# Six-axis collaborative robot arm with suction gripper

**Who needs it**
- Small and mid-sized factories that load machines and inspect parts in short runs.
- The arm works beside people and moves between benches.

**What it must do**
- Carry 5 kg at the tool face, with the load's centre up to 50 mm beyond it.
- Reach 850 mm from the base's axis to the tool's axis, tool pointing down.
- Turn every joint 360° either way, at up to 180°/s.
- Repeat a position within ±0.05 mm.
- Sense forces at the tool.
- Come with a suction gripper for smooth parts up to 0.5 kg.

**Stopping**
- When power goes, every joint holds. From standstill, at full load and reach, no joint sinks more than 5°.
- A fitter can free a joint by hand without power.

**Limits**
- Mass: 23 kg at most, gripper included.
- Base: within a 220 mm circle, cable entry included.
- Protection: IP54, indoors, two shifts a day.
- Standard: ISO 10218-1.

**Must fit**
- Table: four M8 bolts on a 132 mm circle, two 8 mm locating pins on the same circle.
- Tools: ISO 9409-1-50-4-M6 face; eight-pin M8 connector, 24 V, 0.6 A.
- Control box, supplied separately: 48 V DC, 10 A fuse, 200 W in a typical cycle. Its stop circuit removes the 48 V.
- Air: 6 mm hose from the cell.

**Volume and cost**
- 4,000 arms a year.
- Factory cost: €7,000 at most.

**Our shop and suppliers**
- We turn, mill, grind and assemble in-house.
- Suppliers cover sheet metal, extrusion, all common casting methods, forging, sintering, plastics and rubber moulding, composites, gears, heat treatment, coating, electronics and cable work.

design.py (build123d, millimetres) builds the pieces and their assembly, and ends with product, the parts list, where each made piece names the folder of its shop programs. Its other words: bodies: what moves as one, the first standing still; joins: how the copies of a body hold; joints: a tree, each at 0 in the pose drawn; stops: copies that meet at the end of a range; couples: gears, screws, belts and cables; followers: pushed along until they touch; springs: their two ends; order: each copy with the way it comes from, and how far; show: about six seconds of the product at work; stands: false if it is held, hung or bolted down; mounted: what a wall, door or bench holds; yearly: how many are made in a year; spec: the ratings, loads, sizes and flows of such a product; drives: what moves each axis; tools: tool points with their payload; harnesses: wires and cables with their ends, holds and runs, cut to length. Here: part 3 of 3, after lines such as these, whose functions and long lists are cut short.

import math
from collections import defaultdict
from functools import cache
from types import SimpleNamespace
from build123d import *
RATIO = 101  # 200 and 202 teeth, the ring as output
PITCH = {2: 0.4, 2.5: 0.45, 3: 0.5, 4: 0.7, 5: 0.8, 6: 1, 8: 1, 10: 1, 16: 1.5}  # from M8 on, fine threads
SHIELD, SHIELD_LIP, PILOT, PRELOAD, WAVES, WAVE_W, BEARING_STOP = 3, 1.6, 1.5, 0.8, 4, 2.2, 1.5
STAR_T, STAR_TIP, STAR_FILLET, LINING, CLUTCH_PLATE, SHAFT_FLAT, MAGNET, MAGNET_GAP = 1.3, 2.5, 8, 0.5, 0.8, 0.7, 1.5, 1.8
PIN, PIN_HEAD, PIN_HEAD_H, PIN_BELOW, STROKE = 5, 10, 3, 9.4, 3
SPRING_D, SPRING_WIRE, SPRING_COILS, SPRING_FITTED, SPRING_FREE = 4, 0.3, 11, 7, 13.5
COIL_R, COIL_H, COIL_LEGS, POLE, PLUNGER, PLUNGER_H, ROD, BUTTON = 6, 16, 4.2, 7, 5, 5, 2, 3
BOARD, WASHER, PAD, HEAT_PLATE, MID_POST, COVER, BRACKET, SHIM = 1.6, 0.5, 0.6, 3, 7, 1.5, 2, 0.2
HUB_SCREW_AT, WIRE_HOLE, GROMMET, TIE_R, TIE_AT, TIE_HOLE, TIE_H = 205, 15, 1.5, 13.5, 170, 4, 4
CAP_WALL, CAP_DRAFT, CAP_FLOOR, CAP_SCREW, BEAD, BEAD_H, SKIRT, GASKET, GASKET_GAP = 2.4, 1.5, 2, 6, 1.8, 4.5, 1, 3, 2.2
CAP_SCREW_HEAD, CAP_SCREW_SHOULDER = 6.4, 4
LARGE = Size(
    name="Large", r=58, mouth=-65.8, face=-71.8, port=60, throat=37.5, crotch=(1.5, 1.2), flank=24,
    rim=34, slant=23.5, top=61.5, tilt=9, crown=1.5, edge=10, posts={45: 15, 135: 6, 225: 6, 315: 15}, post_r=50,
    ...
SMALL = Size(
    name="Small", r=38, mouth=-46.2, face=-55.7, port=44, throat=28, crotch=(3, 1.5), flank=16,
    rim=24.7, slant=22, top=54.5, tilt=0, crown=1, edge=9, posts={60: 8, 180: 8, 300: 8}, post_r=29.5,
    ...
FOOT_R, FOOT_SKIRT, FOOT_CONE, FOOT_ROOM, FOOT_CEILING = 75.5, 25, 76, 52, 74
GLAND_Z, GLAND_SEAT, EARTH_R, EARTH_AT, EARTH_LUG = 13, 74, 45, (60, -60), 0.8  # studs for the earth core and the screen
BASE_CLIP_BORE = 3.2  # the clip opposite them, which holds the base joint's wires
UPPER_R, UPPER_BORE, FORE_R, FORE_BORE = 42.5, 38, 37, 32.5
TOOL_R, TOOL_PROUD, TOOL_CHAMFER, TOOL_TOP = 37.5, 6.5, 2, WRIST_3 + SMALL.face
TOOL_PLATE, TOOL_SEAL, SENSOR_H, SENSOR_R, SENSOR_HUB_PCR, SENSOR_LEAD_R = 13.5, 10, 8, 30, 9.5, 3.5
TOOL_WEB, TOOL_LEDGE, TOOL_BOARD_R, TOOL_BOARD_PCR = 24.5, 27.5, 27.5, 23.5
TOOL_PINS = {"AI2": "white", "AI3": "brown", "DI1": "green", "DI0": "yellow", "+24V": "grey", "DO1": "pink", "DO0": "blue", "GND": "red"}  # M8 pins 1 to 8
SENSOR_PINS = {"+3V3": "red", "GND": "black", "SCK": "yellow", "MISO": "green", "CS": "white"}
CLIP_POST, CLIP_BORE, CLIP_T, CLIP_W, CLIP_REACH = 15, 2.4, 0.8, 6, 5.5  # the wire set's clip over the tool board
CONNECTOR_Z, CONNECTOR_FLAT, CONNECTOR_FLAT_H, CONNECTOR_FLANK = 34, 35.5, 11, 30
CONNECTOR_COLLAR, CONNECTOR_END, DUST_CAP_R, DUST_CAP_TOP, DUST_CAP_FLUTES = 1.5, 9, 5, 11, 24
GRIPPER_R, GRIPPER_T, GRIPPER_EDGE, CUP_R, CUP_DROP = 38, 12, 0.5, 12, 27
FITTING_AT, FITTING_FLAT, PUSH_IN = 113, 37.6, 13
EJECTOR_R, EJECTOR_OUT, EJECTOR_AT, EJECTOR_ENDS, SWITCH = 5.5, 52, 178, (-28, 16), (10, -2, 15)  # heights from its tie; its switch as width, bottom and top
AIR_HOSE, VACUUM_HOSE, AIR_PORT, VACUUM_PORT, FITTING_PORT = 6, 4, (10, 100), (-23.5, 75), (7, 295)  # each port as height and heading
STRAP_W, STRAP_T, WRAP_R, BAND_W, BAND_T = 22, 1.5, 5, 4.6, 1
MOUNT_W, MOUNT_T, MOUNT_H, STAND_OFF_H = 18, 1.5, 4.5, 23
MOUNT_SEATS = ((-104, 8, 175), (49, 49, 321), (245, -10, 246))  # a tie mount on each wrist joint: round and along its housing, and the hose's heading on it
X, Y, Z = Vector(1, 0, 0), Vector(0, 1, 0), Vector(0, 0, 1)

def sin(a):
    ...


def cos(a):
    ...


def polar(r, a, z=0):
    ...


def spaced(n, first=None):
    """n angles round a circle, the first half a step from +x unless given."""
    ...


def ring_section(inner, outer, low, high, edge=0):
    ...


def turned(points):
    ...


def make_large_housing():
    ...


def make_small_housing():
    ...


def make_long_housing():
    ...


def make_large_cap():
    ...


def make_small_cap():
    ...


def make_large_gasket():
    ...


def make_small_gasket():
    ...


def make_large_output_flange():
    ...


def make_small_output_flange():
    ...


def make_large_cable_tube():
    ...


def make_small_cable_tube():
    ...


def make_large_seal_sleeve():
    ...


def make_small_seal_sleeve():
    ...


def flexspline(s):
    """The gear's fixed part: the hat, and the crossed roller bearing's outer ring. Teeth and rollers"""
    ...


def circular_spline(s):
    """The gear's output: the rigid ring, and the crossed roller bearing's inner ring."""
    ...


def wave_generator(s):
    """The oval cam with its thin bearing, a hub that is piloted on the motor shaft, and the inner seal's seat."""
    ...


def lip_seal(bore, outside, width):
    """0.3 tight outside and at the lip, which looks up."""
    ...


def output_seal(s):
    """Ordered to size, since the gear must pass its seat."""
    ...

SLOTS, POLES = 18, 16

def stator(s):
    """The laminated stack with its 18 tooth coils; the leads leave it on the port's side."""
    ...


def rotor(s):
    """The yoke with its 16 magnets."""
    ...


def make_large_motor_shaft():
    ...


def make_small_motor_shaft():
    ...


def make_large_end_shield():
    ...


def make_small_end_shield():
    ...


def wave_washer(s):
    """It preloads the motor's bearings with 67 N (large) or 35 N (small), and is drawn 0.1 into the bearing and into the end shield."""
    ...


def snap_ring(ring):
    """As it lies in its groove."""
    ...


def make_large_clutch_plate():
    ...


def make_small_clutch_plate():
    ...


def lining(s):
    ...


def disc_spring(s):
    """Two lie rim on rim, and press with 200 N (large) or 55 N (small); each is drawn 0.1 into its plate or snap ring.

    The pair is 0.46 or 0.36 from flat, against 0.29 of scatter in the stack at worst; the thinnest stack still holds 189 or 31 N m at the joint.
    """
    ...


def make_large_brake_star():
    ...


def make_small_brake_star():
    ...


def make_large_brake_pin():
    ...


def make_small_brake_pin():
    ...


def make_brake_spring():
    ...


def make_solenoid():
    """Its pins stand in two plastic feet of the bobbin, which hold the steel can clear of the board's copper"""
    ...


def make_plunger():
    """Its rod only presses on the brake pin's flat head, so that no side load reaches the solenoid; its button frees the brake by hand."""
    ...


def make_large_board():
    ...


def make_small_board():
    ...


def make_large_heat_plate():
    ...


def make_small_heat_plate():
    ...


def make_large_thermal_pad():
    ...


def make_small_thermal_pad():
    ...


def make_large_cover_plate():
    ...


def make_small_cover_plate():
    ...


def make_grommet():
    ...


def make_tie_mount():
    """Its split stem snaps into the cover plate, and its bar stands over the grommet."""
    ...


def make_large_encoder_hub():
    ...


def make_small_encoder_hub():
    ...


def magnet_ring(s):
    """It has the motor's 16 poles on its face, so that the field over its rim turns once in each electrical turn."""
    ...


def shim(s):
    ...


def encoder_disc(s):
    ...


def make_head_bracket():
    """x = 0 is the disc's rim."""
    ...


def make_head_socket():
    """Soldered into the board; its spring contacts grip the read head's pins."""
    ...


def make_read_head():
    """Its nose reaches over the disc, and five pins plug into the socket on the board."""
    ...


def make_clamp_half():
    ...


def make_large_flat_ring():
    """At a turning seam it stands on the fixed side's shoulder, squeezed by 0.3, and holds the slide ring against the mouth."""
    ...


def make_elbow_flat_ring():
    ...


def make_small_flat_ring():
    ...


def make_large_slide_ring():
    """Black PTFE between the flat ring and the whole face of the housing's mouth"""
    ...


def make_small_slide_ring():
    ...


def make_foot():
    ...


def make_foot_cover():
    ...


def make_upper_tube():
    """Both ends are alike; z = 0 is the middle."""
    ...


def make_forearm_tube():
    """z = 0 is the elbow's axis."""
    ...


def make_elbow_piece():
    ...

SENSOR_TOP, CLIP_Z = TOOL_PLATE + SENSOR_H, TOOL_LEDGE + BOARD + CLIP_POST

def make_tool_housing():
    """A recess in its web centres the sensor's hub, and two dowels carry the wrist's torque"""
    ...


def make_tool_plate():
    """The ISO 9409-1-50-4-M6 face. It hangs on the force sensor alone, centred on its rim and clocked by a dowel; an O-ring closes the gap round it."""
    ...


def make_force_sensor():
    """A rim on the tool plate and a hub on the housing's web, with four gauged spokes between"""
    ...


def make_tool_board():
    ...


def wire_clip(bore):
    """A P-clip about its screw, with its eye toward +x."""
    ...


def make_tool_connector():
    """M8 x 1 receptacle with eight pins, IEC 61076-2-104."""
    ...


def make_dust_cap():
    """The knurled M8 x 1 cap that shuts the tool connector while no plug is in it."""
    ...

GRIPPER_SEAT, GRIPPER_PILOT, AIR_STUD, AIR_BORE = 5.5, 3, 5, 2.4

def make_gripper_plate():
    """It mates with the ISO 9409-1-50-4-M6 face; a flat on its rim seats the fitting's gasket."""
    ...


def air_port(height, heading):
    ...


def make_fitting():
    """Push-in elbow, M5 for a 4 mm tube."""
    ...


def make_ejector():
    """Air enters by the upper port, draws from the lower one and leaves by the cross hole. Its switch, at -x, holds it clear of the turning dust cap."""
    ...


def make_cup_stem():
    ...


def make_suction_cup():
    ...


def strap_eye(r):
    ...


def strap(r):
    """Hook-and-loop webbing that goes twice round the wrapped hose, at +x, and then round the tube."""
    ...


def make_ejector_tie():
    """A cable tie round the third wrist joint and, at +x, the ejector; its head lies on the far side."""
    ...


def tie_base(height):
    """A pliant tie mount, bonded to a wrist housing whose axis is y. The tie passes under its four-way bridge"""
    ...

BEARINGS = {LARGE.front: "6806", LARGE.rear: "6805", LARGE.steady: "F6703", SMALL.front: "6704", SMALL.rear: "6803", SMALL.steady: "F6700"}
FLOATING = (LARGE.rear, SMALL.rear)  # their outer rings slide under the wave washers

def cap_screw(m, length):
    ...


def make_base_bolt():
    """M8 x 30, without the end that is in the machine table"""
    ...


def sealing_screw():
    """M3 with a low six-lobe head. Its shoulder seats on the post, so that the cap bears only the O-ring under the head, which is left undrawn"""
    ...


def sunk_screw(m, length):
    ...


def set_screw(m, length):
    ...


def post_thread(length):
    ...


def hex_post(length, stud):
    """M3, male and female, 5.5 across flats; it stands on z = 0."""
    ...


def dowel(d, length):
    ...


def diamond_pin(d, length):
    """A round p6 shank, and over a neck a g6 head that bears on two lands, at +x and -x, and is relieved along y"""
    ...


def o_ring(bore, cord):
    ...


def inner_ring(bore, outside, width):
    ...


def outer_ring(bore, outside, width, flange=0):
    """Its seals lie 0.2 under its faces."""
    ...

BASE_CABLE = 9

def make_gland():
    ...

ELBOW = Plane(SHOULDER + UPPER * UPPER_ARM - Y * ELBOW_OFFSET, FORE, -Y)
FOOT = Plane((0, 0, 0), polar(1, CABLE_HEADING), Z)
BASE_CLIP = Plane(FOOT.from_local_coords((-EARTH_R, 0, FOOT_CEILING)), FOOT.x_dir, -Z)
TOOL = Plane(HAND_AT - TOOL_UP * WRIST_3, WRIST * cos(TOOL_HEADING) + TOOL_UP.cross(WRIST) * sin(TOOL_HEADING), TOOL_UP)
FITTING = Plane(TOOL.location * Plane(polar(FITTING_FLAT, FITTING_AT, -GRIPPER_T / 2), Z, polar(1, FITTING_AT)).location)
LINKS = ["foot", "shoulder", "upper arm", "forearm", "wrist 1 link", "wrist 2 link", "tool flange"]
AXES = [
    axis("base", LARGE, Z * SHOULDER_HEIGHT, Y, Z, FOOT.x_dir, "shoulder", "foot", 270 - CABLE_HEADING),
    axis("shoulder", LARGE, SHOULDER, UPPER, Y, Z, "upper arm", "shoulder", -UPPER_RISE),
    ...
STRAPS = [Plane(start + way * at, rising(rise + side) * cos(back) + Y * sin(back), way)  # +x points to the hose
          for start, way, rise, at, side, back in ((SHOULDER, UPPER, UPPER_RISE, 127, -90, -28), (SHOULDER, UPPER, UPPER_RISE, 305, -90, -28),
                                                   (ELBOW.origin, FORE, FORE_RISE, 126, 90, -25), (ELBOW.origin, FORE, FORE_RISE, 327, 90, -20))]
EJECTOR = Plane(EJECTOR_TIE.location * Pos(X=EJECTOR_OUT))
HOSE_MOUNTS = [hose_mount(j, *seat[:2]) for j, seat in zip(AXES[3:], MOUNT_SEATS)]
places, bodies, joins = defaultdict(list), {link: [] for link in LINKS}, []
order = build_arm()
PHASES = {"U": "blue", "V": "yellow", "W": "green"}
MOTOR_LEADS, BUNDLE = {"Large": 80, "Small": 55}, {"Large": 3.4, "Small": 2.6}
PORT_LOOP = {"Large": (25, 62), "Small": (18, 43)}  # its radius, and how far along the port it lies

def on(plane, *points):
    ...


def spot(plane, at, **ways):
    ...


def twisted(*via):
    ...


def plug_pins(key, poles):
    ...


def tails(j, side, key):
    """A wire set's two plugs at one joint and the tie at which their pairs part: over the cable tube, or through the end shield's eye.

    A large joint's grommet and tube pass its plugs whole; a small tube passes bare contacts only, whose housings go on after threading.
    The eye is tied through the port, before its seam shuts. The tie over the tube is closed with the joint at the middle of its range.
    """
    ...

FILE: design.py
def tool_tails(key):
    """The wires are plugged and clipped on the bench. From the clip they go round in a loop over the board, which takes up twist."""
    plugs = {"power": ("J1", 26, (-15, 13)), "bus": ("J3", 52, (-7, 6))}
    ends = {f"{key} {kind}": {"board": "Tool board-1", "ref": ref, "after": "Tool connector-1"} for kind, (ref, *_) in plugs.items()}
    runs = [twisted(f"{key} {kind}", length, *on(TOOL, (*way, TOOL_TOP + 3)), key) for kind, (_, length, way) in plugs.items()]
    clip = {"by": "Wire clip-1", "after": "Wire clip-1", **spot(TOOL, (CLIP_REACH - TOOL_BOARD_PCR, 0, CLIP_Z + CLIP_T + CLIP_BORE / 2), along=Y)}
    return SimpleNamespace(ends=ends, holds={key: clip}, runs=runs, feed="+48V", pins=plug_pins(key, (1, 2)))


def pairs(starts, ends, feed, gauge, amps):
    sizes = [(feed, f"AWG{gauge} PTFE flex red", amps), ("GND", f"AWG{gauge} PTFE flex black", amps), ("BUS_A", "AWG26 PTFE flex white", 0.05), ("BUS_B", "AWG26 PTFE flex black", 0.05)]
    return [[net, start, end, size, load] for (net, size, load), start, end in zip(sizes, starts, ends)]


def wire_set(name, after, first, second, length, way, gauge, amps):
    """Supply and bus leave their plugs as twisted pairs. Between the ties they are twisted as a star quad, each pair on a diagonal, so that neither couples into the other."""
    feed = first.feed if first.feed == second.feed else f"{first.feed}>{second.feed}"
    return {"name": name, "after": after, "ends": first.ends | second.ends, "holds": first.holds | second.holds,
            "runs": [*first.runs, twisted("in", length, *way, "out"), *second.runs], "wires": pairs(first.pins, second.pins, feed, gauge, amps)}


def through(j):
    """Up the cable tube."""
    return on(j.plane, Z * (j.s.web - 3), Z * 0, Z * (j.s.cover - 8))


def port_loop(j):
    """From the end shield's eye once round the port, and in to its axis. The turn winds and unwinds with the joint on that port, and so spares the wires twist."""
    r, x = PORT_LOOP[j.s.name]
    return on(j.plane, *((x, -r * sin(a), r * cos(a)) for a in range(70, 300, 45)), (x - 4, 0.3 * r, 0.3 * r))


def base_cable():
    j = AXES[0]
    top = tails(j, "centre", "out")
    ends = {"box": {"by": "open", **spot(FOOT, (GLAND_SEAT + 96, -76, BASE_CABLE / 2 + 0.5), out=polar(-1, -65))}, "in": {"by": "strip", **spot(FOOT, (FOOT_ROOM - 12, 0, GLAND_Z), along=-X)}}
    runs = [["box", 125, "gland", 46, "in"], twisted("in", 135, *on(FOOT, (14, -16, 18), (-15, -32, 45), (-35, -16, 68)), "clip"),
            twisted("clip", 300, *on(FOOT, (-36, 20, 62), (-22, 32, 35), (-8, 18, 14), Z * 30, Z * 62), *through(j), "out")]
    for n, (name, a) in enumerate(zip(("earth", "screen"), EARTH_AT), 1):
        ends[name] = {"on": f"Screw M4x6-{n}", "by": "ring M4", "after": f"Screw M4x6-{n}", **spot(FOOT, polar(EARTH_R, a, FOOT_CEILING), out=polar(-1, a), row=-Z)}
        runs.append(["in", 90, *on(FOOT, polar(18, a, 35), polar(20, a, 62)), name])
    gland = {"by": "Gland-1", **spot(FOOT, (GLAND_SEAT + 12, 0, GLAND_Z), along=X)}
    clip = {"by": "Base clip-1", "after": "Base clip-1", **spot(BASE_CLIP, (CLIP_REACH, 0, CLIP_T + BASE_CLIP_BORE / 2), along=Y)}  # it keeps the twist from the splices
    wires = pairs([f"in.{n}" for n in range(1, 5)], top.pins, top.feed, 18, 8) + [["PE", "in.5", "earth.1", "AWG16 PTFE green-yellow"], ["SCREEN", "in.6", "screen.1", "AWG20 PTFE black"]]
    cores = [["+48V", "red", 8], ["GND", "black", 8], ["BUS_A", "white 0.14 mm2", 0.05], ["BUS_B", "black 0.14 mm2", 0.05], ["PE", "green-yellow", 0], ["SCREEN", "grey 0.5 mm2", 0]]
    return {"name": "Base cable", "after": "@base joint", "ends": top.ends | ends, "holds": top.holds | {"gland": gland, "clip": clip}, "wires": wires, "runs": runs + top.runs,
            "cables": [{"kind": "3x1.5 + 2x0.14 screened cable", "d": BASE_CABLE, "from": "box", "to": "in",
                        "cores": [[net, str(n), str(n), colour, amps] for n, (net, colour, amps) in enumerate(cores, 1)]}]}


def leads(name, after, unit, start, plug, length, way, colours, size, amps):
    """The wires that a bought unit comes with, ending in one plug."""
    return {"name": name, "after": after, "ends": {"unit": {"on": unit, "by": "lead", **start}, "plug": plug}, "runs": [["unit", length, *way, "plug"]],
            "wires": [[net, f"unit.{n}", f"plug.{n}", f"{size} {colour}", amps] for n, (net, colour) in enumerate(colours.items(), 1)]}


def motor_leads(j):
    s, large = j.s, j.s is LARGE
    edge, y = (s.board_flat + s.inside) / 2, s.sockets["J5"]
    way = on(j.plane, (edge + 1, 4, s.deck + SHIELD), (edge - 0.5, 7, s.board + 4), (s.socket_row + 5, y - 4, s.board + (28 if large else 17)))
    plug = {"board": j.board, "ref": "J5", "after": j.last, **({"by": "MR30"} if large else {})}
    return leads(f"{j.name} motor leads".capitalize(), j.stator, j.stator, spot(j.plane, (s.stator_r - 1, 4, s.stack[1] + 1.2), out=X, row=Y), plug,
                 MOTOR_LEADS[s.name], way, PHASES, "AWG16 PTFE" if large else "AWG22 PTFE", 9 if large else 2.5)


# The gripper's line has a loop at each joint from the elbow on (base and shoulder still need theirs), long enough to wind round that joint 360 degrees each way: free length, and where the fitter leads it.
ELBOW_LOOP = [740, (229, 108, 430), (265, 108, 470), (316, 112, 455), (348, 122, 393), (386, 130, 314), (407, 108, 265),
              (391, 72, 301), (343, 66, 387), (304, 62, 460), (297, 40, 498), (309, 8, 473)]  # it springs back behind the elbow
WRIST_1_LOOP = [476, (469, 10, 125), (467, 37, 62), (552, 34, 35), (597, 45, 80), (536, 47, 135)]  # a hanging U, wrapped all the way
WRIST_2_LOOP = [428, (462, 112, 271), (498, 170, 320), (509, 229, 272), (554, 176, 231)]  # behind the forearm
WRIST_3_LOOP = [360, (586, 176, 118), (602, 216, 138), (612, 252, 115), (596, 208, 80), (566, 146, 70)]  # behind the tool
SWITCH_LEAD = [230, (578, 168, 122), (630, 145, 112), (610, 110, 152)]  # its spare length stands out in one open bow


def port_mouth(plane, port):
    return spot(Plane(plane.location * air_port(*port).location), Z * PUSH_IN, out=Z)

def gripper_line():
    """Air hose and switch lead, in one spiral wrap as far as the last mount. They go on to the cell from their open ends."""
    holds = {f"strap {n}": {"by": f"{name} strap-{1 + (n - 1) % 2}", **spot(plane, X * strap_eye(r), along=Z)}
             for n, (plane, (name, r)) in enumerate(zip(STRAPS, 2 * [("Upper", UPPER_R)] + 2 * [("Forearm", FORE_R)]), 1)}
    for n, (j, plane, (*_, heading), height) in enumerate(zip(AXES[3:], HOSE_MOUNTS, MOUNT_SEATS, (STAND_OFF_H, MOUNT_H, MOUNT_H)), 1):
        holds[f"mount {n}"] = {"tie": j.hose_mount, **spot(plane, Z * (SMALL.r + height + WRAP_R), along=polar(1, heading))}
    holds["tail"] = spot(STRAPS[0], (UPPER_R + 22, 0, -47), along=Z - X * 0.75)
    ends = {name: {"by": "open", "body": "upper arm", **spot(STRAPS[0], (UPPER_R + 37, side, -67), out=Z - X * 0.75)} for name, side in (("air", 0), ("input", 4.5))}
    ends |= {"inlet": {"on": "Ejector-1", "by": "fitting", **port_mouth(EJECTOR, AIR_PORT)},
             "switch": {"on": "Ejector-1", "by": "lead", **spot(EJECTOR, Z * EJECTOR_ENDS[1], out=Z + polar(1, -55))}}
    wrapped = ["tail", 52, "strap 1", 178, "strap 2", *ELBOW_LOOP, "strap 3", 202, (390, -16, 346), "strap 4",
               87, "mount 1", *WRIST_1_LOOP, "mount 2", *WRIST_2_LOOP, "mount 3"]
    return {"name": "Gripper line", "ends": ends, "holds": holds,
            "runs": [{"via": wrapped, "cover": "spiral"}, ["air", 25, "tail"], ["input", 26, "tail"], ["mount 3", 56, "inlet"], ["mount 3", *SWITCH_LEAD, "switch"]],
            "cables": [{"kind": "white PU hose 6x4", "d": AIR_HOSE, "from": "air", "to": "inlet"},
                       {"kind": "3x0.08 grey robot cable", "d": 2.6, "from": "input", "to": "switch",
                        "cores": [["+24V", "1", "1", "brown", 0.02], ["0V", "2", "2", "blue", 0.02], ["VACUUM", "3", "3", "black", 0.01]]}]}


def vacuum_tube():
    ends = {"ejector": {"on": "Ejector-1", "by": "fitting", **port_mouth(EJECTOR, VACUUM_PORT)},
            "plate": {"on": "Fitting-1", "by": "fitting", **port_mouth(FITTING, FITTING_PORT)}}
    return {"name": "Vacuum tube", "ends": ends, "runs": [["ejector", *WRIST_3_LOOP, "plate"]],
            "cables": [{"kind": "clear PU hose 4x2.5", "d": VACUUM_HOSE, "from": "ejector", "to": "plate"}]}


def wiring():
    base, shoulder, elbow, wrist_1, wrist_2, wrist_3 = AXES
    port = lambda j: on(j.plane, (j.s.port + 8, -0.35 * j.s.r, j.s.deck))
    down = lambda j: through(j)[::-1]
    on_tool = lambda ref: {"board": "Tool board-1", "ref": ref, "fitted_in_place": True}  # these leads come through 7 mm holes
    return [
        base_cable(),
        wire_set("Shoulder wires", "@shoulder joint", tails(base, "port", "in"), tails(shoulder, "centre", "out"), 280, port_loop(base) + through(shoulder), 18, 7),
        wire_set("Upper arm wires", "@elbow joint", tails(shoulder, "port", "in"), tails(elbow, "port", "out"), 395, port(shoulder) + port(elbow), 18, 5),
        wire_set("Forearm wires", "@wrist 1 joint", tails(elbow, "centre", "in"), tails(wrist_1, "port", "out"), 535, down(elbow) + on(ELBOW, (12, 0, -25), (70, 0, 0)) + port(wrist_1), 18, 3),
        wire_set("Wrist 2 wires", "@wrist 2 joint", tails(wrist_1, "centre", "in"), tails(wrist_2, "port", "out"), 235, down(wrist_1) + port_loop(wrist_2)[::-1], 22, 2.2),
        wire_set("Wrist 3 wires", "@wrist 3 joint", tails(wrist_2, "centre", "in"), tails(wrist_3, "port", "out"), 214, down(wrist_2) + port_loop(wrist_3)[::-1], 22, 1.3),
        wire_set("Tool wires", "@tool flange", tails(wrist_3, "centre", "in"), tool_tails("out"), 156, down(wrist_3) + on(TOOL, *(polar(19, a, TOOL_TOP + 3) for a in (10, -35, -80, -130))), 22, 0.4),
        *map(motor_leads, AXES),
        leads("Tool connector leads", "Tool connector-1", "Tool connector-1", spot(TOOL, (CONNECTOR_FLAT - 7, 0, CONNECTOR_Z), out=-X, row=Y), on_tool("J5"),
              29, on(TOOL, (21, 0, 38), (14, 0, 44)), TOOL_PINS, "AWG28 PTFE", 0.6),
        leads("Force sensor leads", "Tool connector-1", "Force sensor-1", spot(TOOL, Z * SENSOR_TOP, out=Z, row=Y), on_tool("J6"),
              32, on(TOOL, (-1, 0, 33), (-7, 0, 42)), SENSOR_PINS, "AWG28 PTFE", 0.06),
        gripper_line(), vacuum_tube(),
    ]


harnesses = wiring()

# ---------------------------------------------------------------- list of pieces


def made(name, material, finish=None, **more):
    return {name: {"folder": name.lower().replace(" ", "_"), "material": material, **({"finish": finish} if finish else {}), **more}}


def bought(name, what, material=None, finish=None, grams=None, **more):
    return {name: {"bought": what, **{k: v for k, v in (("material", material), ("finish", finish), ("grams", grams)) if v}, **more}}


def thread(male, d, start, end):
    return {"male": male, "d": d, "pitch": PITCH[d], "from": start, "to": end}


def joint_pieces(s, gear, motor, grams):
    n, sized = s.name, lambda *sizes: "x".join(f"{size:g}" for size in sizes)
    taps = [thread(False, s.m, polar(s.ring_pcr, a, s.ring), polar(s.ring_pcr, a, s.ring + 2.3 * s.m)) for a in spaced(s.ring_screws)]
    return {
        **made(f"{n} housing", CAST, GREY), **made(f"{n} cap", "PC-ABS", BLUE), **made(f"{n} gasket", "foam", RUBBER),
        **made(f"{n} output flange", HARD_ALLOY, "aluminium"), **made(f"{n} cable tube", ALLOY, "aluminium"), **made(f"{n} motor shaft", HARD_ALLOY, "aluminium"),
        **made(f"{n} end shield", "aluminium A380", "aluminium"), **made(f"{n} brake star", "alloy steel 42CrMo4", "blackened steel"),
        **made(f"{n} clutch plate", "steel DC01", "zinc steel"), **made(f"{n} brake pin", "case-hardening steel 16MnCr5", "blackened steel"),
        **made(f"{n} board", "FR4"), **made(f"{n} thermal pad", "silicone", "grey rubber"), **made(f"{n} heat plate", SHEET, "aluminium"),
        **made(f"{n} encoder hub", ALLOY, "aluminium"), **made(f"{n} cover plate", SHEET, "aluminium"), **made(f"{n} seal sleeve", "bearing steel 100Cr6", "steel"),
        **made(f"{n} slide ring", "PTFE", "black plastic" if s is LARGE else "light grey plastic"), **made(f"{n} flat ring", "rubber NBR", RUBBER),
        **bought(f"{n} flexspline", gear, "steel", "steel", grams[0]), **bought(f"{n} circular spline", gear, "steel", "steel", grams[1], threads=taps),
        **bought(f"{n} wave generator", gear, "steel", "blackened steel", grams[2]),
        **bought(f"{n} stator", f"stator with {SLOTS} coils of {motor}", "steel", "copper", grams[3]),
        **bought(f"{n} rotor", f"rotor with {POLES} magnets of {motor}", "steel", "nickel", grams[4]),
        **bought(f"{n} lip seal", f"radial shaft seal {sized(*output_seal(s))} NBR", "rubber NBR", RUBBER),
        **bought(f"{n} inner seal", f"radial shaft seal {sized(*s.cam_seal)} NBR", "rubber NBR", RUBBER),
        **bought(f"{n} wave washer", f"bearing preload wave washer for {BEARINGS[s.rear]}, {s.wave[0]} thick, free height {s.wave[1]}", "spring steel", "blackened steel", flexible=True),
        **bought(f"{n} disc spring", f"disc spring {sized(2 * s.clutch_r, 2 * s.clutch_seat + 0.4, s.cone[0])}, free height {s.cone[1]}", "spring steel", "blackened steel", flexible=True),
        **bought(f"{n} lining", f"friction washer {sized(2 * s.clutch_seat + 1, 2 * s.clutch_r, LINING)}, resin-bonded, friction 0.35", "phenolic laminate", "brown plastic"),
        **bought(f"{n} magnet ring", f"encoder ring magnet {sized(2 * s.clutch_seat, 2 * s.magnet_r, MAGNET)}, {POLES} poles on its face, 0.75 T", "neodymium", "nickel", grams[5]),
        **bought(f"{n} shim", f"DIN988 shim {s.steady[0]}x{s.steady[0] + 1.5}x{SHIM}", "steel", "steel"),
        **bought(f"{n} encoder disc", f"absolute magnetic encoder disc {s.steady[0] + 4}x{2 * s.disc_r}", "steel", "blackened steel"),
    }


CAST, ALLOY, HARD_ALLOY, SHEET = "aluminium A356", "aluminium 6061-T6", "aluminium 7075-T6", "aluminium 5052-H32"
GREY, BLUE, RUBBER = "#6f6d6b paint", "#9cc2dd plastic", "black rubber"
SOLENOID = "push solenoid 12x16 with solder pins in insulating feet, stroke 3, 12 V 1 W held, 0.85 A to push 1.5 N"
pieces = {
    **made("Foot", ALLOY, "aluminium"), **made("Foot cover", SHEET, "aluminium"), **made("Upper tube", ALLOY, "aluminium"), **made("Forearm tube", ALLOY, "aluminium"),
    **made("Elbow piece", CAST, GREY), **made("Long housing", CAST, GREY), **made("Clamp half", "alloy steel 42CrMo4", "zinc steel"), **made("Elbow flat ring", "rubber NBR", RUBBER),
    **joint_pieces(LARGE, "strain wave reducer size 25, hat type, ratio 100, with crossed roller bearing", "frameless motor 85x13, 48 V, 1.43 N m, 430 W", (640, 570, 130, 330, 130, 4)),
    **joint_pieces(SMALL, "strain wave reducer size 14, hat type, ratio 100, with crossed roller bearing", "frameless motor 50x10, 48 V, 0.3 N m, 100 W", (210, 150, 35, 90, 24, 3)),
    **made("Brake spring", "spring steel", "steel"), **made("Head bracket", SHEET, "aluminium"),
    **made("Tool housing", ALLOY, "aluminium"), **made("Tool plate", HARD_ALLOY, "aluminium"), **made("Tool board", "FR4"), **made("Gripper plate", ALLOY, "aluminium"),
    **bought("Solenoid", SOLENOID, "steel", "zinc steel", 10), **bought("Plunger", SOLENOID, "steel", "zinc steel"),
    **bought("Head socket", "socket strip 1x5, 2 mm pitch, for 0.5 pins", "PBT-GF30", "black plastic"),
    **bought("Read head", "absolute magnetic encoder read head, SPI, 3.3 V 0.1 W", "PBT-GF30", "brown plastic", 3),
    **bought("Force sensor", "six-axis force and torque sensor 60x8, SPI, 3.3 V 0.2 W", HARD_ALLOY, "aluminium", 45,
             threads=[thread(False, 4, polar(SENSOR_HUB_PCR, a, SENSOR_TOP), polar(SENSOR_HUB_PCR, a, TOOL_PLATE + 1)) for a in spaced(4)]),
    **bought("Tool connector", "M8 panel receptacle, 8 pins with leads, 30 V 1.5 A", "brass C360", "nickel", threads=[thread(True, 8, Z * 0, Z * -7), thread(True, 8, Z * CONNECTOR_COLLAR, Z * CONNECTOR_END)]),
    **bought("Dust cap", "screw cap M8x1 for a panel receptacle", "brass C360", "nickel", threads=[thread(False, 8, Z * (CONNECTOR_COLLAR + 0.5), Z * CONNECTOR_END)]),
    **bought("Tool O-ring", "ORING 61x1.5"), **bought("Gland", "GLAND M16"), **bought("Earth washer", "ISO7089 M4"),
    **bought("Wire clip", f"P-clip {CLIP_BORE} for M3", "PA6", "black plastic"), **bought("Base clip", f"P-clip {BASE_CLIP_BORE} for M3", "PA6", "black plastic"),
    **bought("Base bolt", "socket head screw M8x30, class 8.8", "steel", "blackened steel"),
    **bought("Ejector", "vacuum ejector with switch, push-in elbows 6 and 4, 24 V 0.5 W", ALLOY, "aluminium", 15),
    **bought("Fitting", "push-in swivel elbow M5 for a 4 mm tube", "brass C360", "nickel", threads=[thread(True, 5, Z * 0, Z * -AIR_STUD)]),
    **bought("Ejector tie", f"cable tie {BAND_W} x 300", "PA6", "black plastic"),
    **bought("Hose mount", f"cable tie mount {MOUNT_W}x{MOUNT_W} for curved faces, to be bonded", "PA6", "black plastic"),
    **bought("Hose stand-off", f"stand-off cable tie mount {MOUNT_W}x{MOUNT_W}x{STAND_OFF_H} for curved faces, to be bonded", "PA6", "black plastic"),
    **bought("Cup stem", "suction cup fitting M5", "brass C360", "nickel", threads=[thread(True, 5, Z * 0, Z * AIR_STUD)]),
    **bought("Suction cup", "deep suction cup 24", "silicone", "clear"),
    **bought("Upper strap", "hook-and-loop strap 22 x 420", "fabric", "black fabric", 6), **bought("Forearm strap", "hook-and-loop strap 22 x 380", "fabric", "black fabric", 5),
    **bought("Grommet", f"rubber grommet, bore {WIRE_HOLE - 2 * GROMMET:g}, for a {WIRE_HOLE} mm hole in {COVER} sheet", "rubber NBR", RUBBER), **bought("Board washer", "ISO7089 M3"),
    **bought("Sealing screw", f"sealing shoulder screw M3x{CAP_SCREW}, shoulder {CAP_SCREW_SHOULDER}x{CAP_FLOOR}, pan head T10", "stainless steel 304", "steel",
             threads=[thread(True, 3, Z * -CAP_FLOOR, Z * -CAP_SCREW)]),
    **bought("Tie mount", "push-in cable tie mount for a 4 mm hole", "PA6", "black plastic"), **bought("Set screw M2x4", "ISO4026 M2x4"),
}
for size, number in BEARINGS.items():
    what = f"BEARING {number}" if size in FLOATING else f"sealed ball bearing {number}, {'x'.join(map(str, size))}"
    if size in (LARGE.front, SMALL.front):
        what += ", radial clearance C4"  # both rings are pressed, which takes up more than a normal bearing's clearance
    pieces |= bought(f"{number} inner ring", what, "steel", "steel") | bought(f"{number} outer ring", what, "steel", "steel")
for name in places:
    kind, _, size = name.rpartition(" ")
    if standard := {"Screw": "ISO4762", "Sunk screw": "ISO10642", "Dowel": "ISO2338"}.get(kind):
        pieces |= bought(name, f"{standard} {size}")
    elif kind == "Diamond pin":
        pieces |= bought(name, f"diamond locating pin {size}, hardened, shank p6, head g6", "steel", "steel")
    elif kind == "Snap ring":
        pieces |= bought(name, f"retaining snap ring {size}", "spring steel", "blackened steel", flexible=True)
    elif kind == "Post":
        length, stud = map(int, size.split("+"))
        pieces |= bought(name, f"hex spacer M3 male-female, {length} long, stud {stud}", "brass C360", "nickel",
                         threads=[thread(True, 3, Z * 0, Z * -stud), thread(False, 3, Z * length, Z * (length - post_thread(length)))])

# ---------------------------------------------------------------- motion

# Ranges are the controller's, without stops. The control box must keep the links apart, which meet at about 160 degrees of the elbow, and off the table; those limits aren't listed
# Rated torque is the motor's through the gear at 75% in large joints, and the gear's own limit in small ones.

joints, couples, drives, stops, springs, followers = [], [], [], [], [], []
for j, parent, child in zip(AXES, LINKS, LINKS[1:]):
    s, up = j.s, j.plane.z_dir
    way, pin = up if s is LARGE else -up, lambda z: j.plane.from_local_coords(polar(s.pin_r, s.pin_at, z))
    joints.append({"name": j.name, "type": "hinge", "on": parent, "moves": child, "at": j.plane.origin + up * (s.race + s.hat) / 2, "axis": way, "range": [-360 - j.angle, 360 - j.angle]})
    joints.append({"name": j.rotor, "type": "hinge", "on": j.carrier, "moves": j.rotor, "at": j.plane.origin, "axis": way})
    joints.append({"name": j.slip, "type": "hinge", "on": j.rotor, "moves": j.slip, "at": j.plane.origin + up * (s.star + STAR_T / 2), "axis": way, "holds_by": [j.lining, j.star]})
    joints.append({"name": j.brake, "type": "slide", "on": j.carrier, "moves": j.brake, "at": pin(s.board + BOARD + POLE), "axis": up, "range": [0, STROKE]})
    joints.append({"name": j.pin, "type": "slide", "on": j.carrier, "moves": j.pin, "at": pin((s.pin_foot + s.deck) / 2), "axis": up, "range": [0, STROKE]})
    followers.append({"joint": j.pin, "between": [j.bolt, j.plunger], "toward": 1})
    couples.append({"follows": j.rotor, "drive": j.name, "ratio": RATIO if j.output == child else -RATIO, "between": [j.cam, j.ring if j.output == child else j.hat], "unit": True})
    drives.append({"joint": j.name, "by": [j.stator, j.magnets], "rated": 108 if s is LARGE else 14, "peak": 150 if s is LARGE else 28, "speed": 180, "brake": True})
    stops += [{"joint": j.brake, "at": end, "between": [j.plunger, j.coil]} for end in (0, STROKE)]
    springs.append({"copy": j.spring, "from": [j.carrier, pin(s.pin_foot - SPRING_FITTED)], "to": [j.pin, pin(s.pin_foot)]})

if __name__ == "__main__":

    def each(name, piece):
        return [place * piece for place in places[name]]

    assembly = Compound(children=[
        *each("Large housing", make_large_housing()),  # Large housing
        *each("6806 outer ring", outer_ring(*LARGE.front)),  # 6806 outer ring
        *each("6806 inner ring", inner_ring(*LARGE.front)),  # 6806 inner ring
        *each("Large stator", stator(LARGE)),  # Large stator
        *each("Large motor shaft", make_large_motor_shaft()),  # Large motor shaft
        *each("Large rotor", rotor(LARGE)),  # Large rotor
        *each("6805 outer ring", outer_ring(*LARGE.rear)),  # 6805 outer ring
        *each("6805 inner ring", inner_ring(*LARGE.rear)),  # 6805 inner ring
        *each("Large wave washer", wave_washer(LARGE)),  # Large wave washer
        *each("Large end shield", make_large_end_shield()),  # Large end shield
        *each("Post 15+8", hex_post(15, 8)),  # Post 15+8
        *each("Large flexspline", flexspline(LARGE)),  # Large flexspline
        *each("Large circular spline", circular_spline(LARGE)),  # Large circular spline
        *each("Large wave generator", wave_generator(LARGE)),  # Large wave generator
        *each("Screw M4x35", cap_screw(4, 35)),  # Screw M4x35
        *each("Screw M2.5x8", cap_screw(2.5, 8)),  # Screw M2.5x8
        *each("Large inner seal", lip_seal(*LARGE.cam_seal)),  # Large inner seal
        *each("Large lip seal", lip_seal(*output_seal(LARGE))),  # Large lip seal
        *each("Large output flange", make_large_output_flange()),  # Large output flange
        *each("Large cable tube", make_large_cable_tube()),  # Large cable tube
        *each("Large seal sleeve", make_large_seal_sleeve()),  # Large seal sleeve
        *each("Screw M4x12", cap_screw(4, 12)),  # Screw M4x12
        *each("Large slide ring", make_large_slide_ring()),  # Large slide ring
        *each("Brake spring", make_brake_spring()),  # Brake spring
        *each("Large brake pin", make_large_brake_pin()),  # Large brake pin
        *each("Large clutch plate", make_large_clutch_plate()),  # Large clutch plate
        *each("Large lining", lining(LARGE)),  # Large lining
        *each("Large disc spring", disc_spring(LARGE)),  # Large disc spring
        *each("Snap ring SB42", snap_ring("SB42")),  # Snap ring SB42
        *each("Snap ring SW30", snap_ring("SW30")),  # Snap ring SW30
        *each("Snap ring SW24", snap_ring("SW24")),  # Snap ring SW24
        *each("Large brake star", make_large_brake_star()),  # Large brake star
        *each("Large magnet ring", magnet_ring(LARGE)),  # Large magnet ring
        *each("Large board", make_large_board()),  # Large board
        *each("Solenoid", make_solenoid()),  # Solenoid
        *each("Board washer", turned(ring_section(1.6, 3.5, 0, WASHER))),  # Board washer
        *each("Plunger", make_plunger()),  # Plunger
        *each("Head socket", make_head_socket()),  # Head socket
        *each("Large thermal pad", make_large_thermal_pad()),  # Large thermal pad
        *each("Large heat plate", make_large_heat_plate()),  # Large heat plate
        *each("Post 7+10", hex_post(7, 10)),  # Post 7+10
        *each("F6703 outer ring", outer_ring(*LARGE.steady, flange=0.8)),  # F6703 outer ring
        *each("F6703 inner ring", inner_ring(*LARGE.steady)),  # F6703 inner ring
        *each("Large shim", shim(LARGE)),  # Large shim
        *each("Large encoder hub", make_large_encoder_hub()),  # Large encoder hub
        *each("Set screw M2x4", set_screw(2, 4)),  # Set screw M2x4
        *each("Large encoder disc", encoder_disc(LARGE)),  # Large encoder disc
        *each("Head bracket", make_head_bracket()),  # Head bracket
        *each("Read head", make_read_head()),  # Read head
        *each("Screw M2.5x12", cap_screw(2.5, 12)),  # Screw M2.5x12
        *each("Large cover plate", make_large_cover_plate()),  # Large cover plate
        *each("Grommet", make_grommet()),  # Grommet
        *each("Tie mount", make_tie_mount()),  # Tie mount
        *each("Post 6+6", hex_post(6, 6)),  # Post 6+6
        *each("Post 15+6", hex_post(15, 6)),  # Post 15+6
        *each("Small housing", make_small_housing()),  # Small housing
        *each("6704 outer ring", outer_ring(*SMALL.front)),  # 6704 outer ring
        *each("6704 inner ring", inner_ring(*SMALL.front)),  # 6704 inner ring
        *each("Small stator", stator(SMALL)),  # Small stator
        *each("Small motor shaft", make_small_motor_shaft()),  # Small motor shaft
        *each("Small rotor", rotor(SMALL)),  # Small rotor
        *each("6803 outer ring", outer_ring(*SMALL.rear)),  # 6803 outer ring
        *each("6803 inner ring", inner_ring(*SMALL.rear)),  # 6803 inner ring
        *each("Small wave washer", wave_washer(SMALL)),  # Small wave washer
        *each("Small end shield", make_small_end_shield()),  # Small end shield
        *each("Post 12+8", hex_post(12, 8)),  # Post 12+8
        *each("Small flexspline", flexspline(SMALL)),  # Small flexspline
        *each("Small circular spline", circular_spline(SMALL)),  # Small circular spline
        *each("Small wave generator", wave_generator(SMALL)),  # Small wave generator
        *each("Screw M3x22", cap_screw(3, 22)),  # Screw M3x22
        *each("Screw M2x8", cap_screw(2, 8)),  # Screw M2x8
        *each("Small inner seal", lip_seal(*SMALL.cam_seal)),  # Small inner seal
        *each("Small lip seal", lip_seal(*output_seal(SMALL))),  # Small lip seal
        *each("Small output flange", make_small_output_flange()),  # Small output flange
        *each("Small cable tube", make_small_cable_tube()),  # Small cable tube
        *each("Small seal sleeve", make_small_seal_sleeve()),  # Small seal sleeve
        *each("Screw M3x10", cap_screw(3, 10)),  # Screw M3x10
        *each("Small brake pin", make_small_brake_pin()),  # Small brake pin
        *each("Small clutch plate", make_small_clutch_plate()),  # Small clutch plate
        *each("Small lining", lining(SMALL)),  # Small lining
        *each("Small disc spring", disc_spring(SMALL)),  # Small disc spring
        *each("Snap ring SB27", snap_ring("SB27")),  # Snap ring SB27
        *each("Snap ring SW20", snap_ring("SW20")),  # Snap ring SW20
        *each("Snap ring SW16", snap_ring("SW16")),  # Snap ring SW16
        *each("Small brake star", make_small_brake_star()),  # Small brake star
        *each("Small magnet ring", magnet_ring(SMALL)),  # Small magnet ring
        *each("Small board", make_small_board()),  # Small board
        *each("Small thermal pad", make_small_thermal_pad()),  # Small thermal pad
        *each("Small heat plate", make_small_heat_plate()),  # Small heat plate
        *each("F6700 outer ring", outer_ring(*SMALL.steady, flange=0.8)),  # F6700 outer ring
        *each("F6700 inner ring", inner_ring(*SMALL.steady)),  # F6700 inner ring
        *each("Small shim", shim(SMALL)),  # Small shim
        *each("Small encoder hub", make_small_encoder_hub()),  # Small encoder hub
        *each("Small encoder disc", encoder_disc(SMALL)),  # Small encoder disc
        *each("Small cover plate", make_small_cover_plate()),  # Small cover plate
        *each("Post 8+6", hex_post(8, 6)),  # Post 8+6
        *each("Long housing", make_long_housing()),  # Long housing
        *each("Foot", make_foot()),  # Foot
        *each("Gland", make_gland()),  # Gland
        *each("Base bolt", make_base_bolt()),  # Base bolt
        *each("Earth washer", turned(ring_section(2.15, 4.5, 0, EARTH_LUG))),  # Earth washer
        *each("Screw M4x6", cap_screw(4, 6)),  # Screw M4x6
        *each("Base clip", wire_clip(BASE_CLIP_BORE)),  # Base clip
        *each("Foot cover", make_foot_cover()),  # Foot cover
        *each("Sunk screw M3x8", sunk_screw(3, 8)),  # Sunk screw M3x8
        *each("Dowel 3x8", dowel(3, 8)),  # Dowel 3x8
        *each("Diamond pin 3x8", diamond_pin(3, 8)),  # Diamond pin 3x8
        *each("Clamp half", make_clamp_half()),  # Clamp half
        *each("Screw M4x20", cap_screw(4, 20)),  # Screw M4x20
        *each("Large flat ring", make_large_flat_ring()),  # Large flat ring
        *each("Upper tube", make_upper_tube()),  # Upper tube
        *each("Elbow piece", make_elbow_piece()),  # Elbow piece
        *each("Forearm tube", make_forearm_tube()),  # Forearm tube
        *each("Sunk screw M4x12", sunk_screw(4, 12)),  # Sunk screw M4x12
        *each("Elbow flat ring", make_elbow_flat_ring()),  # Elbow flat ring
        *each("Small flat ring", make_small_flat_ring()),  # Small flat ring
        *each("Small slide ring", make_small_slide_ring()),  # Small slide ring
        *each("Tool plate", make_tool_plate()),  # Tool plate
        *each("Tool O-ring", o_ring(61, 1.5)),  # Tool O-ring
        *each("Force sensor", make_force_sensor()),  # Force sensor
        *each("Tool housing", make_tool_housing()),  # Tool housing
        *each("Sunk screw M4x10", sunk_screw(4, 10)),  # Sunk screw M4x10
        *each("Tool board", make_tool_board()),  # Tool board
        *each("Screw M3x6", cap_screw(3, 6)),  # Screw M3x6
        *each("Screw M3x8", cap_screw(3, 8)),  # Screw M3x8
        *each("Wire clip", wire_clip(CLIP_BORE)),  # Wire clip
        *each("Tool connector", make_tool_connector()),  # Tool connector
        *each("Dust cap", make_dust_cap()),  # Dust cap
        *each("Large gasket", make_large_gasket()),  # Large gasket
        *each("Large cap", make_large_cap()),  # Large cap
        *each("Sealing screw", sealing_screw()),  # Sealing screw
        *each("Small gasket", make_small_gasket()),  # Small gasket
        *each("Small cap", make_small_cap()),  # Small cap
        *each("Gripper plate", make_gripper_plate()),  # Gripper plate
        *each("Diamond pin 6x12", diamond_pin(6, 12)),  # Diamond pin 6x12
        *each("Fitting", make_fitting()),  # Fitting
        *each("Ejector tie", make_ejector_tie()),  # Ejector tie
        *each("Hose mount", tie_base(MOUNT_H)),  # Hose mount
        *each("Hose stand-off", tie_base(STAND_OFF_H)),  # Hose stand-off
        *each("Ejector", make_ejector()),  # Ejector
        *each("Cup stem", make_cup_stem()),  # Cup stem
        *each("Suction cup", make_suction_cup()),  # Suction cup
        *each("Screw M6x12", cap_screw(6, 12)),  # Screw M6x12
        *each("Upper strap", strap(UPPER_R)),  # Upper strap
        *each("Forearm strap", strap(FORE_R)),  # Forearm strap
    ])

product = {
    "name": "Six-axis collaborative robot arm",
    "yearly": 4000,
    "pieces": pieces, "bodies": bodies, "joins": joins, "joints": joints, "couples": couples, "drives": drives, "stops": stops, "springs": springs,
    "followers": followers, "harnesses": harnesses, "order": order,
    "tools": [{"on": "Tool plate-1", "at": TOOL.origin, "payload_kg": 5}],
    "show": [{"move": {"shoulder": -22, "elbow": -12, "wrist 1": 30}, "seconds": 0.8},
             {"move": {"base": -90, "shoulder": -35, "elbow": -35, "wrist 1": -20, "wrist 2": 60, "wrist 3": 120}, "seconds": 1.2},
             {"move": {"base": -180, "shoulder": -15, "elbow": -20, "wrist 1": 30, "wrist 2": -20, "wrist 3": -45}, "seconds": 1.5},
             {"move": {"shoulder": 4, "elbow": -14, "wrist 1": 7, "wrist 2": 0}, "seconds": 0.7},
             {"move": {"shoulder": -18, "elbow": -6, "wrist 1": 21}, "seconds": 0.5},
             {"move": {"base": -360, "wrist 3": 0}, "seconds": 1.6},
             {"move": {"shoulder": 0, "elbow": 0, "wrist 1": 0}, "seconds": 0.6}],
    "stands": False, "mounted": ["Foot-1", *(f"Base bolt-{n}" for n in range(1, 5))],
    "spec": {"grams": 20950,  # 20.65 kg with the whole base cable, and an estimated 0.3 for the gripper
             "volts": 48, "watts": 200, "ip": 54, "mates": [["Tool plate-1", "PCD 50"], ["Foot-1", "PCD 132"]],
             "flows": [{"of": "air", "bar": -0.6, "in": TOOL.from_local_coords(Z * -(GRIPPER_T + CUP_DROP / 2)), "bore": 2,
                        "out": FITTING.from_local_coords(air_port(*FITTING_PORT).from_local_coords(Z * (PUSH_IN - 1)))}]},
}
